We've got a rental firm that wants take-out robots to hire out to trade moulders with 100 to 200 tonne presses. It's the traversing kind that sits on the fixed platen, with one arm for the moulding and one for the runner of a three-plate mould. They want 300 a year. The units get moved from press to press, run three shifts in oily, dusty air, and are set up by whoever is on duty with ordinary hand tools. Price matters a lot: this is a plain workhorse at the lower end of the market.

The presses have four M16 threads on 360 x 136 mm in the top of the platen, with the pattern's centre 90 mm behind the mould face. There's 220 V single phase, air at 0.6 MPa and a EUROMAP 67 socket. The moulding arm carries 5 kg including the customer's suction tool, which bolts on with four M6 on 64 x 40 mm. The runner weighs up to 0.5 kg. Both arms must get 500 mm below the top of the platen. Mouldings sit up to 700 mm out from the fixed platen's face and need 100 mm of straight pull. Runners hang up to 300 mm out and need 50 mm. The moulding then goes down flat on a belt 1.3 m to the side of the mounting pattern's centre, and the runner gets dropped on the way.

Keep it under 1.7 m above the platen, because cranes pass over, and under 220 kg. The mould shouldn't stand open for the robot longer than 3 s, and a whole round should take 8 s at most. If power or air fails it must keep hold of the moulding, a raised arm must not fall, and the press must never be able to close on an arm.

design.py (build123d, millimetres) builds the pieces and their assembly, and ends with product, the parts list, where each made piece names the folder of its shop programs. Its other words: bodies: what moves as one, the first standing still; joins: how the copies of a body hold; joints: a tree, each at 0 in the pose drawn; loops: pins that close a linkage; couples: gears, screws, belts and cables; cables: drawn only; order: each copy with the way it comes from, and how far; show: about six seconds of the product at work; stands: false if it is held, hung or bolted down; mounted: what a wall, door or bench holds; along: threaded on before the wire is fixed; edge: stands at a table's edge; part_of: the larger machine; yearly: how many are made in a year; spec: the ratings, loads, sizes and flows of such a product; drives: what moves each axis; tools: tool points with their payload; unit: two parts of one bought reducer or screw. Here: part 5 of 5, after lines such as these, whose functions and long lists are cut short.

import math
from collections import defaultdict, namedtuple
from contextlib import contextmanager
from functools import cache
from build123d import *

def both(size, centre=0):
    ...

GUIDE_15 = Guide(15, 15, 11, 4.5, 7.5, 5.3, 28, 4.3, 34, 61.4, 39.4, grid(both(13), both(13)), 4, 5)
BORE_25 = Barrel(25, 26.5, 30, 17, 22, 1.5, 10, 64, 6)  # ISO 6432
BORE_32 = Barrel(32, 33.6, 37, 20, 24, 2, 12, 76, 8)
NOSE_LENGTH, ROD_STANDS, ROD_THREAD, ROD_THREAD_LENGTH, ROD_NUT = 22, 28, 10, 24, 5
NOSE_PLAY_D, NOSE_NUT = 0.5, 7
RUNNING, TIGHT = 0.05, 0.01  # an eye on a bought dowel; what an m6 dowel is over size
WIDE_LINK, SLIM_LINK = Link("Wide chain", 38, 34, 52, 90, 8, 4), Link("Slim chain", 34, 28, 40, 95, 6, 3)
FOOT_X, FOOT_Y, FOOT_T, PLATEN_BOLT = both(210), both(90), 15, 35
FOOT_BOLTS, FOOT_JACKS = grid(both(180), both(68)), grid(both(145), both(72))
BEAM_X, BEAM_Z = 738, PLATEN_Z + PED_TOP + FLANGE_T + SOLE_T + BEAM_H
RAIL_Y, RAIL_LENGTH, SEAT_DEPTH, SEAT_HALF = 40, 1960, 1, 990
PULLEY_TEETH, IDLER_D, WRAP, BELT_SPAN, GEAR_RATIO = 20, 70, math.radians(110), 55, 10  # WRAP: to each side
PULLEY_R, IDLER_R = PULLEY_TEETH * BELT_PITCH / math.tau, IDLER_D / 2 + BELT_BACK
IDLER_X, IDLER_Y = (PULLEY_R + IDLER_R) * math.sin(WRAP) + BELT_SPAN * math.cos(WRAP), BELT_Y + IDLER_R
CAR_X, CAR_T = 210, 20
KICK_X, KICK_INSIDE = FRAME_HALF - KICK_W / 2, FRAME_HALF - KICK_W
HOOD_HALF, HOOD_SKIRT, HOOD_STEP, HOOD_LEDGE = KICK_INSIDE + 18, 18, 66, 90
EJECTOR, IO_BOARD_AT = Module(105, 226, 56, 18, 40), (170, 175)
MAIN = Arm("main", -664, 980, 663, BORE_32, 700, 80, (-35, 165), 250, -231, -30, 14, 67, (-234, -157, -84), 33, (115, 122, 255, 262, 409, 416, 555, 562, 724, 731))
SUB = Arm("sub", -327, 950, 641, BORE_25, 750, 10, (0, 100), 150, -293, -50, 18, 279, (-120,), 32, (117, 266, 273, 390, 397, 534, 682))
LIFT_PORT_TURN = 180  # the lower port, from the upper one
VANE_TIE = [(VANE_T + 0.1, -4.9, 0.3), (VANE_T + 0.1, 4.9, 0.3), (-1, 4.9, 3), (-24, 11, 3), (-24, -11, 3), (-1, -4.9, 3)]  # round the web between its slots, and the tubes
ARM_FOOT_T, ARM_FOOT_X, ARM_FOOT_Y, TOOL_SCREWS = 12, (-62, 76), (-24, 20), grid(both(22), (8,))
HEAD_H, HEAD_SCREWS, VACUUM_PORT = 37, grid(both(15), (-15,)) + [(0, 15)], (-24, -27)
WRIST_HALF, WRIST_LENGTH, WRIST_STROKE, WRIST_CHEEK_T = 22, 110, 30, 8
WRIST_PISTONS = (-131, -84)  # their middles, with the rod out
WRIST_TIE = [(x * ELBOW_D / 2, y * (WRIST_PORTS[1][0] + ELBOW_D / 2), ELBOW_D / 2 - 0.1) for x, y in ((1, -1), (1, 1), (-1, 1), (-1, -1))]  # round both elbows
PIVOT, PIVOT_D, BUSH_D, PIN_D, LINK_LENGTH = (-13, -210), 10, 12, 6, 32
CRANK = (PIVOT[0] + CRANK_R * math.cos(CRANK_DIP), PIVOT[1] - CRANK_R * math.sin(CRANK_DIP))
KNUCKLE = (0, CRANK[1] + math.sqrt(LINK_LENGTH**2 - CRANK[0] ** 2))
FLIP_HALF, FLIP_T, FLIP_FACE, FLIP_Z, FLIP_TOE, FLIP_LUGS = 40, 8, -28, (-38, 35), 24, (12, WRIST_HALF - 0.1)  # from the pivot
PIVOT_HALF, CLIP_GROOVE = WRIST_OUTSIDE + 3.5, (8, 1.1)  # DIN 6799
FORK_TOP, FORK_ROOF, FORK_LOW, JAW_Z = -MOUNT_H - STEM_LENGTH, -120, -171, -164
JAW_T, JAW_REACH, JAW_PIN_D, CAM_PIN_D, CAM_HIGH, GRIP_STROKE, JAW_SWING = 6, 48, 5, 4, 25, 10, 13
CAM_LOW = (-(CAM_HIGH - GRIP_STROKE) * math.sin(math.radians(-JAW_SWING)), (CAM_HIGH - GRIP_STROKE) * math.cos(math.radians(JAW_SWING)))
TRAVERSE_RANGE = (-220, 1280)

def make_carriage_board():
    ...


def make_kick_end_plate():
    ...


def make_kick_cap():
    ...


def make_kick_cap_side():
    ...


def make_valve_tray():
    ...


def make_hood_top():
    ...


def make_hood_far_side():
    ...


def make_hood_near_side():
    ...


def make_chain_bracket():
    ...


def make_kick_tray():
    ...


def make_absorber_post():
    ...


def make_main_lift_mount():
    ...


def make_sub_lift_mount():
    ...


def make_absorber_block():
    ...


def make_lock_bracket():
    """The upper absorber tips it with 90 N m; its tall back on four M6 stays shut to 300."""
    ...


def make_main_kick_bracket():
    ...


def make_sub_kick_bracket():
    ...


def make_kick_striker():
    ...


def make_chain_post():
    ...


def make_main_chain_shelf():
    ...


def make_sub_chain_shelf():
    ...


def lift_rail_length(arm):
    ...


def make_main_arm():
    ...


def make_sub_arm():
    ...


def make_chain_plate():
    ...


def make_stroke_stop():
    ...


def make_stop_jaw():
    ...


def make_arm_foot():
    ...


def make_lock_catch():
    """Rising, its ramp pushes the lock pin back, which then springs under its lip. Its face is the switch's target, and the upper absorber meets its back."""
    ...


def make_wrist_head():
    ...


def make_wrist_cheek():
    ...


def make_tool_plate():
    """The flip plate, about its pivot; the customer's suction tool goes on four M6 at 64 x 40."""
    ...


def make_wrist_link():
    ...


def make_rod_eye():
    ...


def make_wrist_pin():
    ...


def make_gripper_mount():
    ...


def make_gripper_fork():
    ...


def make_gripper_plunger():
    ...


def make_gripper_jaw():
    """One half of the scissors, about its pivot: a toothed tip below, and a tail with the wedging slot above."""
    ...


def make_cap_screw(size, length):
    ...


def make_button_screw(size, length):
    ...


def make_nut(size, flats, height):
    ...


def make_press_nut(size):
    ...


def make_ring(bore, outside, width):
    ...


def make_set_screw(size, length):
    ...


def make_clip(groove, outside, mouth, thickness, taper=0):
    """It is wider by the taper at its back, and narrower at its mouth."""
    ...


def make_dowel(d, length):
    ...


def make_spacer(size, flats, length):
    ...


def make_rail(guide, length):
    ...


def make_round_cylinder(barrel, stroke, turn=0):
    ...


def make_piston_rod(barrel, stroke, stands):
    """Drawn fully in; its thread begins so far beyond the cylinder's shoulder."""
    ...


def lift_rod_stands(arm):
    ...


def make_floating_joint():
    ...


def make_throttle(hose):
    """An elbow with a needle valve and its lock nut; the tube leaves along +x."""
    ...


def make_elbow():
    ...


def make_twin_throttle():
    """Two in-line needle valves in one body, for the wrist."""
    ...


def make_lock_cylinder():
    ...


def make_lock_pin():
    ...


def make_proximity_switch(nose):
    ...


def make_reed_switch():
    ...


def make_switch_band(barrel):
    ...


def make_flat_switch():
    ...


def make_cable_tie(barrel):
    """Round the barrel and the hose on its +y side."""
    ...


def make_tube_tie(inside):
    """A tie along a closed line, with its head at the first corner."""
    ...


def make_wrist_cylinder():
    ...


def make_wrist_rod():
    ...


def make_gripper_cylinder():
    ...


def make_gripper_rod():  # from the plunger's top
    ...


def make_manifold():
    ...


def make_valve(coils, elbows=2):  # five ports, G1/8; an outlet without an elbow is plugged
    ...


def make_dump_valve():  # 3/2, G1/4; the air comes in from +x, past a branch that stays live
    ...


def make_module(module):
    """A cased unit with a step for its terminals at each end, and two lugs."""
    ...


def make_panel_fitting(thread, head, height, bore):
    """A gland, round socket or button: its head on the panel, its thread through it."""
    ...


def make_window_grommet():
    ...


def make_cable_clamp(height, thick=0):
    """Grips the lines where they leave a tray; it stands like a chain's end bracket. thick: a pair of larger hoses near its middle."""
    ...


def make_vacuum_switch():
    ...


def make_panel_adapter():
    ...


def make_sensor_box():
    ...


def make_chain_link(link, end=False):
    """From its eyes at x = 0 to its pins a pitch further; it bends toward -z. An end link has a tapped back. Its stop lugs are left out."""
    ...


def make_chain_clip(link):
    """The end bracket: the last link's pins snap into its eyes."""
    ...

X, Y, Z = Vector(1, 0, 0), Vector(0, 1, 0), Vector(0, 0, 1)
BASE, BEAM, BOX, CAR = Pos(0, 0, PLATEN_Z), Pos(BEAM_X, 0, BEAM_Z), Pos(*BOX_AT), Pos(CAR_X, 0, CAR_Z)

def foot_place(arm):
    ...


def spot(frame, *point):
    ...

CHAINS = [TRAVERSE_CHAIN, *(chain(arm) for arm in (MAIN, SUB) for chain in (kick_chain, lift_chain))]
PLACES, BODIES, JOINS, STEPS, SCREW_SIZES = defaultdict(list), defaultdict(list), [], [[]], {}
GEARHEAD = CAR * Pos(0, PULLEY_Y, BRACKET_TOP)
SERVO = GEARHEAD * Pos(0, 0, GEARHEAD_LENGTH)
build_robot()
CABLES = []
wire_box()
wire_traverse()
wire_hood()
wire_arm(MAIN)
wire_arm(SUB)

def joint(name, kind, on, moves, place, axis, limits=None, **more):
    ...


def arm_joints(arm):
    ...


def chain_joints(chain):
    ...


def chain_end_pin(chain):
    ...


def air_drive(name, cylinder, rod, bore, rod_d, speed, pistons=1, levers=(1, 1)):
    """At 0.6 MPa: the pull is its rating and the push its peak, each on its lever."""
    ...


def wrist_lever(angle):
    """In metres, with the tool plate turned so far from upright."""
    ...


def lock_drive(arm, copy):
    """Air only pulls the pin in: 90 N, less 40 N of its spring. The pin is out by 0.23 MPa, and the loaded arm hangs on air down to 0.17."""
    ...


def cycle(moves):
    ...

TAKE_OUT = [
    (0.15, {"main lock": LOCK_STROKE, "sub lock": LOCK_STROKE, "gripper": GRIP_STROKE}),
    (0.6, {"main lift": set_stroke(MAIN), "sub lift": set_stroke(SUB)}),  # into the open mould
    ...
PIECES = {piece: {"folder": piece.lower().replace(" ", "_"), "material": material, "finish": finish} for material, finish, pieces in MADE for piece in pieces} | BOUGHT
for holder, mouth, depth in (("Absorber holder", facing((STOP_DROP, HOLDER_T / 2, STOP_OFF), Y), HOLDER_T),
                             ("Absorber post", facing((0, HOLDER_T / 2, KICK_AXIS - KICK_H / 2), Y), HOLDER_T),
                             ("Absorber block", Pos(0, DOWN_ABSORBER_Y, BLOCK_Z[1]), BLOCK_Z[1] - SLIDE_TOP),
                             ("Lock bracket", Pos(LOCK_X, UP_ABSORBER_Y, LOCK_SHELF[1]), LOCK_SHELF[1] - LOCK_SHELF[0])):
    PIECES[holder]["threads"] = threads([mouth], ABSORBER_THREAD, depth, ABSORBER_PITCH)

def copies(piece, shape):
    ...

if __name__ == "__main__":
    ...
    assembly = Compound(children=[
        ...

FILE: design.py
        *copies("Sub lift mount", make_sub_lift_mount()),  # Sub lift mount
        *copies("Absorber block", make_absorber_block()),  # Absorber block
        *copies("Lock bracket", make_lock_bracket()),  # Lock bracket
        *copies("Arm-up switch", make_proximity_switch(8)),  # Arm-up switch
        *copies("Sensor box", make_sensor_box()),  # Sensor box
        *copies("Kick striker", make_kick_striker()),  # Kick striker
        *copies("Sub kick bracket", make_sub_kick_bracket()),  # Sub kick bracket
        *copies("Chain post", make_chain_post()),  # Chain post
        *copies("Sub chain shelf", make_sub_chain_shelf()),  # Sub chain shelf
        *copies("Sub kick cylinder", make_round_cylinder(BORE_25, SUB.kick_stroke)),  # Sub kick cylinder
        *copies("Sub kick rod", make_piston_rod(BORE_25, SUB.kick_stroke, ROD_STANDS)),  # Sub kick rod
        *copies("Nose nut", make_nut(BORE_25.nose, 27, NOSE_NUT)),  # Nose nut
        *copies("Main nose nut", make_nut(BORE_32.nose, 30, NOSE_NUT)),  # Main nose nut
        *copies("Kick throttle", make_throttle(BORE_25.hose)),  # Kick throttle
        *copies("Reed switch", make_reed_switch()),  # Reed switch
        *copies("Switch band 25", make_switch_band(BORE_25)),  # Switch band 25
        *copies("Cable tie 25", make_cable_tie(BORE_25)),  # Cable tie 25
        *copies("Rod nut", make_nut(ROD_THREAD, 16, ROD_NUT)),  # Rod nut
        *copies("Sub arm", make_sub_arm()),  # Sub arm
        *copies("Sub lift rail", make_rail(GUIDE_15, lift_rail_length(SUB))),  # Sub lift rail
        *copies("Chain plate", make_chain_plate()),  # Chain plate
        *copies("Sub lift cylinder", make_round_cylinder(SUB.barrel, SUB.stroke, LIFT_PORT_TURN)),  # Sub lift cylinder
        *copies("Sub lift rod", make_piston_rod(SUB.barrel, SUB.stroke, lift_rod_stands(SUB))),  # Sub lift rod
        *copies("Sub lift throttle", make_throttle(SUB.barrel.hose)),  # Sub lift throttle
        *copies("Arm foot", make_arm_foot()),  # Arm foot
        *copies("Lock catch", make_lock_catch()),  # Lock catch
        *copies("Lock cylinder", make_lock_cylinder()),  # Lock cylinder
        *copies("Lock pin", make_lock_pin()),  # Lock pin
        *copies("Stroke stop", make_stroke_stop()),  # Stroke stop
        *copies("Stop jaw", make_stop_jaw()),  # Stop jaw
        *copies("Gripper cylinder", make_gripper_cylinder()),  # Gripper cylinder
        *copies("Gripper rod", make_gripper_rod()),  # Gripper rod
        *copies("Gripper mount", make_gripper_mount()),  # Gripper mount
        *copies("Gripper plunger", make_gripper_plunger()),  # Gripper plunger
        *copies("Gripper fork", make_gripper_fork()),  # Gripper fork
        *copies("Gripper jaw", make_gripper_jaw()),  # Gripper jaw
        *copies("Cam pin", make_dowel(CAM_PIN_D, 18)),  # Cam pin
        *copies("Plug screw", make_set_screw(5, 5)),  # Plug screw
        *copies("Jaw pin", make_dowel(JAW_PIN_D, 24)),  # Jaw pin
        *copies("Elbow", make_elbow()),  # Elbow
        *copies("Wrist elbow", make_elbow()),  # Wrist elbow
        *copies("Wrist tie", make_tube_tie(WRIST_TIE)),  # Wrist tie
        *copies("Chain plate tie", make_tube_tie(VANE_TIE)),  # Chain plate tie
        *copies("Flat switch", make_flat_switch()),  # Flat switch
        *copies("Absorber post", make_absorber_post()),  # Absorber post
        *copies("Main lift mount", make_main_lift_mount()),  # Main lift mount
        *copies("Main kick bracket", make_main_kick_bracket()),  # Main kick bracket
        *copies("Main chain shelf", make_main_chain_shelf()),  # Main chain shelf
        *copies("Main kick cylinder", make_round_cylinder(BORE_25, MAIN.kick_stroke)),  # Main kick cylinder
        *copies("Main kick rod", make_piston_rod(BORE_25, MAIN.kick_stroke, ROD_STANDS)),  # Main kick rod
        *copies("Floating joint", make_floating_joint()),  # Floating joint
        *copies("Main arm", make_main_arm()),  # Main arm
        *copies("Main lift rail", make_rail(GUIDE_15, lift_rail_length(MAIN))),  # Main lift rail
        *copies("Main lift cylinder", make_round_cylinder(MAIN.barrel, MAIN.stroke, LIFT_PORT_TURN)),  # Main lift cylinder
        *copies("Main lift rod", make_piston_rod(MAIN.barrel, MAIN.stroke, lift_rod_stands(MAIN))),  # Main lift rod
        *copies("Main lift throttle", make_throttle(MAIN.barrel.hose)),  # Main lift throttle
        *copies("Switch band 32", make_switch_band(BORE_32)),  # Switch band 32
        *copies("Cable tie 32", make_cable_tie(BORE_32)),  # Cable tie 32
        *copies("Wrist cylinder", make_wrist_cylinder()),  # Wrist cylinder
        *copies("Wrist rod", make_wrist_rod()),  # Wrist rod
        *copies("Wrist head", make_wrist_head()),  # Wrist head
        *copies("Rod eye", make_rod_eye()),  # Rod eye
        *copies("Wrist link", make_wrist_link()),  # Wrist link
        *copies("Knuckle pin", make_dowel(PIN_D, 20)),  # Knuckle pin
        *copies("Tool plate", make_tool_plate()),  # Tool plate
        *copies("Pivot bush", make_ring(PIVOT_D, BUSH_D + 3 * TIGHT, 8)),  # Pivot bush
        *copies("Crank pin", make_dowel(PIN_D, 40)),  # Crank pin
        *copies("Wrist cheek", make_wrist_cheek()),  # Wrist cheek
        *copies("Wrist pin", make_wrist_pin()),  # Wrist pin
        *copies("Pin clip", make_clip(CLIP_GROOVE[0], 16, 6.6, 1)),  # Pin clip
        *copies("Twin throttle", make_twin_throttle()),  # Twin throttle
        *copies("Kick end plate", make_kick_end_plate()),  # Kick end plate
        *copies("Kick cap", make_kick_cap()),  # Kick cap
        *copies("Kick cap side", make_kick_cap_side()),  # Kick cap side
        *copies("Kick tray", make_kick_tray()),  # Kick tray
        *copies("Valve tray", make_valve_tray()),  # Valve tray
        *copies("Press nut M5", make_press_nut(5)),  # Press nut M5
        *copies("Hood spacer", make_spacer(5, 8, HOOD_HALF - KICK_INSIDE)),  # Hood spacer
        *copies("Window grommet", make_window_grommet()),  # Window grommet
        *copies("Carriage board", make_carriage_board()),  # Carriage board
        *copies("Manifold", make_manifold()),  # Manifold
        *copies("Double valve", make_valve(2)),  # Double valve
        *copies("Kick valve", make_valve(2)),  # Kick valve
        *copies("Dump valve", make_dump_valve()),  # Dump valve
        *copies("Vacuum valve", make_valve(1)),  # Vacuum valve
        *copies("Three-way valve", make_valve(1, elbows=1)),  # Three-way valve
        *copies("Single valve", make_valve(1)),  # Single valve
        *copies("Ejector", make_module(EJECTOR)),  # Ejector
        *copies("Hood top", make_hood_top()),  # Hood top
        *copies("Hood near side", make_hood_near_side()),  # Hood near side
        *copies("Hood far side", make_hood_far_side()),  # Hood far side
        *copies("Panel adapter", make_panel_adapter()),  # Panel adapter
        *copies("Vacuum switch", make_vacuum_switch()),  # Vacuum switch
        *copies("Vacuum button", make_panel_fitting(12, 15, 6, None)),  # Vacuum button
        *copies("Button nut", make_nut(12, 14, 3)),  # Button nut
        *copies("Chain bracket", make_chain_bracket()),  # Chain bracket
        *copies("Wide chain clip", make_chain_clip(WIDE_LINK)),  # Wide chain clip
        *copies("Wide chain end", make_chain_link(WIDE_LINK, end=True)),  # Wide chain end
        *copies("Wide chain link", make_chain_link(WIDE_LINK)),  # Wide chain link
        *copies("Cable clamp", make_cable_clamp(8)),  # Cable clamp
        *copies("Bundle clamp", make_cable_clamp(14, MAIN.barrel.hose)),  # Bundle clamp
        *copies("Slim chain clip", make_chain_clip(SLIM_LINK)),  # Slim chain clip
        *copies("Slim chain end", make_chain_link(SLIM_LINK, end=True)),  # Slim chain end
        *copies("Slim chain link", make_chain_link(SLIM_LINK)),  # Slim chain link
        *copies("Button screw M3x6", make_button_screw(3, 6)),  # Button screw M3x6
        *copies("Button screw M3x8", make_button_screw(3, 8)),  # Button screw M3x8
        *copies("Button screw M4x6", make_button_screw(4, 6)),  # Button screw M4x6
        *copies("Button screw M4x8", make_button_screw(4, 8)),  # Button screw M4x8
        *copies("Button screw M4x10", make_button_screw(4, 10)),  # Button screw M4x10
        *copies("Button screw M4x16", make_button_screw(4, 16)),  # Button screw M4x16
        *copies("Button screw M6x12", make_button_screw(6, 12)),  # Button screw M6x12
        *copies("Button screw M6x14", make_button_screw(6, 14)),  # Button screw M6x14
        *copies("Cap screw M3x35", make_cap_screw(3, 35)),  # Cap screw M3x35
        *copies("Cap screw M4x12", make_cap_screw(4, 12)),  # Cap screw M4x12
        *copies("Cap screw M4x16", make_cap_screw(4, 16)),  # Cap screw M4x16
        *copies("Cap screw M4x18", make_cap_screw(4, 18)),  # Cap screw M4x18
        *copies("Cap screw M4x20", make_cap_screw(4, 20)),  # Cap screw M4x20
        *copies("Cap screw M4x30", make_cap_screw(4, 30)),  # Cap screw M4x30
        *copies("Cap screw M4x35", make_cap_screw(4, 35)),  # Cap screw M4x35
        *copies("Cap screw M4x40", make_cap_screw(4, 40)),  # Cap screw M4x40
        *copies("Cap screw M5x8", make_cap_screw(5, 8)),  # Cap screw M5x8
        *copies("Cap screw M5x12", make_cap_screw(5, 12)),  # Cap screw M5x12
        *copies("Cap screw M5x16", make_cap_screw(5, 16)),  # Cap screw M5x16
        *copies("Cap screw M5x20", make_cap_screw(5, 20)),  # Cap screw M5x20
        *copies("Cap screw M5x25", make_cap_screw(5, 25)),  # Cap screw M5x25
        *copies("Cap screw M5x30", make_cap_screw(5, 30)),  # Cap screw M5x30
        *copies("Cap screw M6x12", make_cap_screw(6, 12)),  # Cap screw M6x12
        *copies("Cap screw M6x18", make_cap_screw(6, 18)),  # Cap screw M6x18
        *copies("Cap screw M6x20", make_cap_screw(6, 20)),  # Cap screw M6x20
        *copies("Cap screw M6x25", make_cap_screw(6, 25)),  # Cap screw M6x25
        *copies("Cap screw M6x30", make_cap_screw(6, 30)),  # Cap screw M6x30
        *copies("Cap screw M8x20", make_cap_screw(8, 20)),  # Cap screw M8x20
        *copies("Cap screw M8x25", make_cap_screw(8, 25)),  # Cap screw M8x25
        *copies("Cap screw M8x30", make_cap_screw(8, 30)),  # Cap screw M8x30
        *copies("Cap screw M10x18", make_cap_screw(10, 18)),  # Cap screw M10x18
    ])

MAIN_FOOT, SUB_FOOT = foot_place(MAIN), foot_place(SUB)
TOOL_POINT = list(spot(MAIN_FOOT, 0, PIVOT[0] + FLIP_FACE, PIVOT[1]))
product = {
    "name": "Traversing two-arm take-out robot (sprue picker)",
    "yearly": 300,
    "pieces": PIECES,
    "bodies": dict(BODIES),
    "joins": JOINS,
    "joints": [
        joint("traverse", "slide", "frame", "carriage", Pos(CAR_X, -RAIL_Y, BEAM_Z + 8), X, TRAVERSE_RANGE),
        *arm_joints(MAIN),
        *arm_joints(SUB),
        joint("wrist", "hinge", "main arm", "tool plate", MAIN_FOOT * Pos(0, *PIVOT), X, (0, 90)),
        joint("wrist rod", "slide", "main arm", "wrist rod", MAIN_FOOT * Pos(0, *KNUCKLE), Z, (0, WRIST_STROKE)),
        joint("wrist link", "hinge", "wrist rod", "wrist link", MAIN_FOOT * Pos(0, *KNUCKLE), X),
        joint("gripper", "slide", "sub arm", "gripper rod", SUB_FOOT * Pos(0, 0, FORK_TOP), -Z, (0, GRIP_STROKE)),
        *(joint(f"jaw {k}", "hinge", "sub arm", f"jaw {k}", SUB_FOOT * Pos(0, 0, JAW_Z), axis, (0, JAW_SWING)) for k, axis in ((1, -Y), (2, Y))),
        joint("pulley", "hinge", "carriage", "pulley", GEARHEAD, Z),
        joint("rotor", "hinge", "carriage", "rotor", SERVO, Z),
        *(joint(f"idler {k}", "hinge", "carriage", f"idler {k}", CAR * Pos(x, IDLER_Y, 0), Z) for k, x in enumerate(both(IDLER_X), 1)),
        *(hinge for chain in CHAINS for hinge in chain_joints(chain)),
    ],
    "loops": [
        {"between": ["wrist link", "tool plate"], "at": list(spot(MAIN_FOOT, 0, *CRANK)), "axis": [1, 0, 0]},
        *({"type": "slot", "between": [f"jaw {k}", "gripper rod"], "at": list(spot(SUB_FOOT, 0, 0, JAW_Z + CAM_HIGH)), "axis": [0, 1, 0],
           "along": list(Vector(side * CAM_LOW[0], 0, CAM_LOW[1] - CAM_HIGH).normalized())} for k, side in ((1, 1), (2, -1))),
        *(chain_end_pin(chain) for chain in CHAINS),
    ],
    "couples": [
        {"follows": "pulley", "drive": "traverse", "ratio": math.degrees(1 / PULLEY_R), "between": ["Pulley-1", "Traverse belt-1"]},
        {"follows": "rotor", "drive": "pulley", "ratio": GEAR_RATIO, "between": ["Gearhead sun-1", "Gearhead output-1"], "unit": True},
        *({"follows": f"idler {k}", "drive": "traverse", "friction": True, "between": [f"Idler-{k}", "Traverse belt-1"]} for k in (1, 2)),
    ],
    "drives": [
        # 1.27 N m (3.8 peak) x 10 x 0.9 on a pitch radius of 31.8 mm
        {"joint": "traverse", "by": ["Servo motor-1", "Servo rotor-1"], "rated": 360, "peak": 1070, "speed": 1000},
        *(air_drive(f"{arm.name} kick", f"{arm.name.title()} kick cylinder-1", f"{arm.name.title()} kick rod-1", BORE_25.bore, BORE_25.rod, 400) for arm in (MAIN, SUB)),
        # Hose, throttle and valve pass 1.5 m/s down and 1.4 m/s up
        *(air_drive(f"{arm.name} lift", f"{arm.name.title()} lift cylinder-1", f"{arm.name.title()} lift rod-1", arm.barrel.bore, arm.barrel.rod, 1500) for arm in (MAIN, SUB)),
        air_drive("wrist", "Wrist cylinder-1", "Wrist rod-1", 32, 12, 180, len(WRIST_PISTONS), (wrist_lever(90), wrist_lever(0))),
        air_drive("gripper", "Gripper cylinder-1", "Gripper rod-1", 20, 8, 100),
        lock_drive(SUB, 1),
        lock_drive(MAIN, 2),
    ],
    "tools": [{"on": "Tool plate-1", "at": TOOL_POINT, "payload_kg": 5},
              {"on": "Gripper fork-1", "at": list(spot(SUB_FOOT, 0, 0, JAW_Z - JAW_REACH + 10)), "payload_kg": 0.5}],
    # 220 V, 3 A: gland, C6 breaker, 6 A filter; from there to the 24 V supply, and through the contactor to the servo drive (1.5 mm2).
    # Earth: to a bar on its own screw, and from there to filter, supply, drive, lid and beam; the carriage through the motor cable.
    # Servo drive to motor: 2.8 A, 8.4 A peak, 4 x 0.75 mm2, and the encoder's cable, both in the traverse chain. The level axis has no holding brake.
    # Each stop from full speed puts 39 J into the braking resistor, 16 W over a cycle; without mains the drive's dynamic brake shorts the motor.
    # 24 V, 6.5 A supply, 2.5 A drawn: controller board (fan 0.1 A, safety relay, step and direction to the drive), and with RS-485 in the bus cable to the carriage board.
    # 24 V behind the safety relay, 1.9 A: contactor coil 0.2 A, the press's permit relays, and through the pressure switch and a bus core of its own the valve rail.
    # 5 V, 0.1 A: a switching regulator on each board.
    # Carriage board: 13 valve coils of 0.125 A, each on a MOSFET with a flywheel diode. The 11 of lifts, kicks, wrist and locks hang on the valve rail, and so does the dump valve.
    # Its inputs: home and overrun switches, the vacuum switch and its button, and one trunk cable from each slide's sensor box (two kick, one lift and one arm-up switch;
    # two wrist switches or the runner switch). The arm-up switches and the zone switch also pull three relays on the controller board, each by a bus core of its own.
    # Stop: the pendant's button, the press's stop and the press's guard lie in series in both channels of the safety relay. When it drops, the contactor cuts the servo drive,
    # the dump valve vents the axes' air, their valves spring to the centre, which halts a stroke under way, the locks spring out and the press's permits open, all by wire.
    # Under 0.4 MPa the pressure switch cuts the valve rail likewise. Gripper and vacuum take their air ahead of the dump valve, and hold without current.
    # Press, by the signals of EUROMAP 67: two more contacts of the pendant's button go to its stop circuit; "mould area free" and the coil of the permit to close
    # are made only while both arms are up or the carriage is beside the press.
    # The pendant, the press's lead, the mains cord and the air hose end at their sockets
    "cables": CABLES,
    "order": STEPS[0],  # screws and rod ends on all that moves go in with medium thread locker
    "show": cycle(TAKE_OUT),
    "spec": {
        "grams": 170000,
        "volts": 220,
        "loads": [{"on": "Tool plate-1", "newtons": 49, "way": [0, 0, -1], "at": TOOL_POINT},  # the payload
                  {"on": "Tool plate-1", "newtons": 247, "way": [0, -1, 0], "at": TOOL_POINT}],  # the kick pulls at a moulding that sticks
        "flows": [{"of": "air", "bar": 0.85, "bore": 4, **{mouth: list(spot(MAIN_FOOT, VACUUM_PORT[0], y, VACUUM_PORT[1])) for mouth, y in (("in", ARM_FOOT_Y[0] + 2), ("out", WRIST_HALF - 6))}}],
    },
    "stands": False,
    "mounted": ["Pedestal foot-1", *(f"Platen bolt-{k}" for k in range(1, len(FOOT_BOLTS) + 1))],
    "part_of": "injection moulding machine",
    "edge": [0, -1, FOOT_Y[1]],  # the platen's face: the arms go down in front of it
}
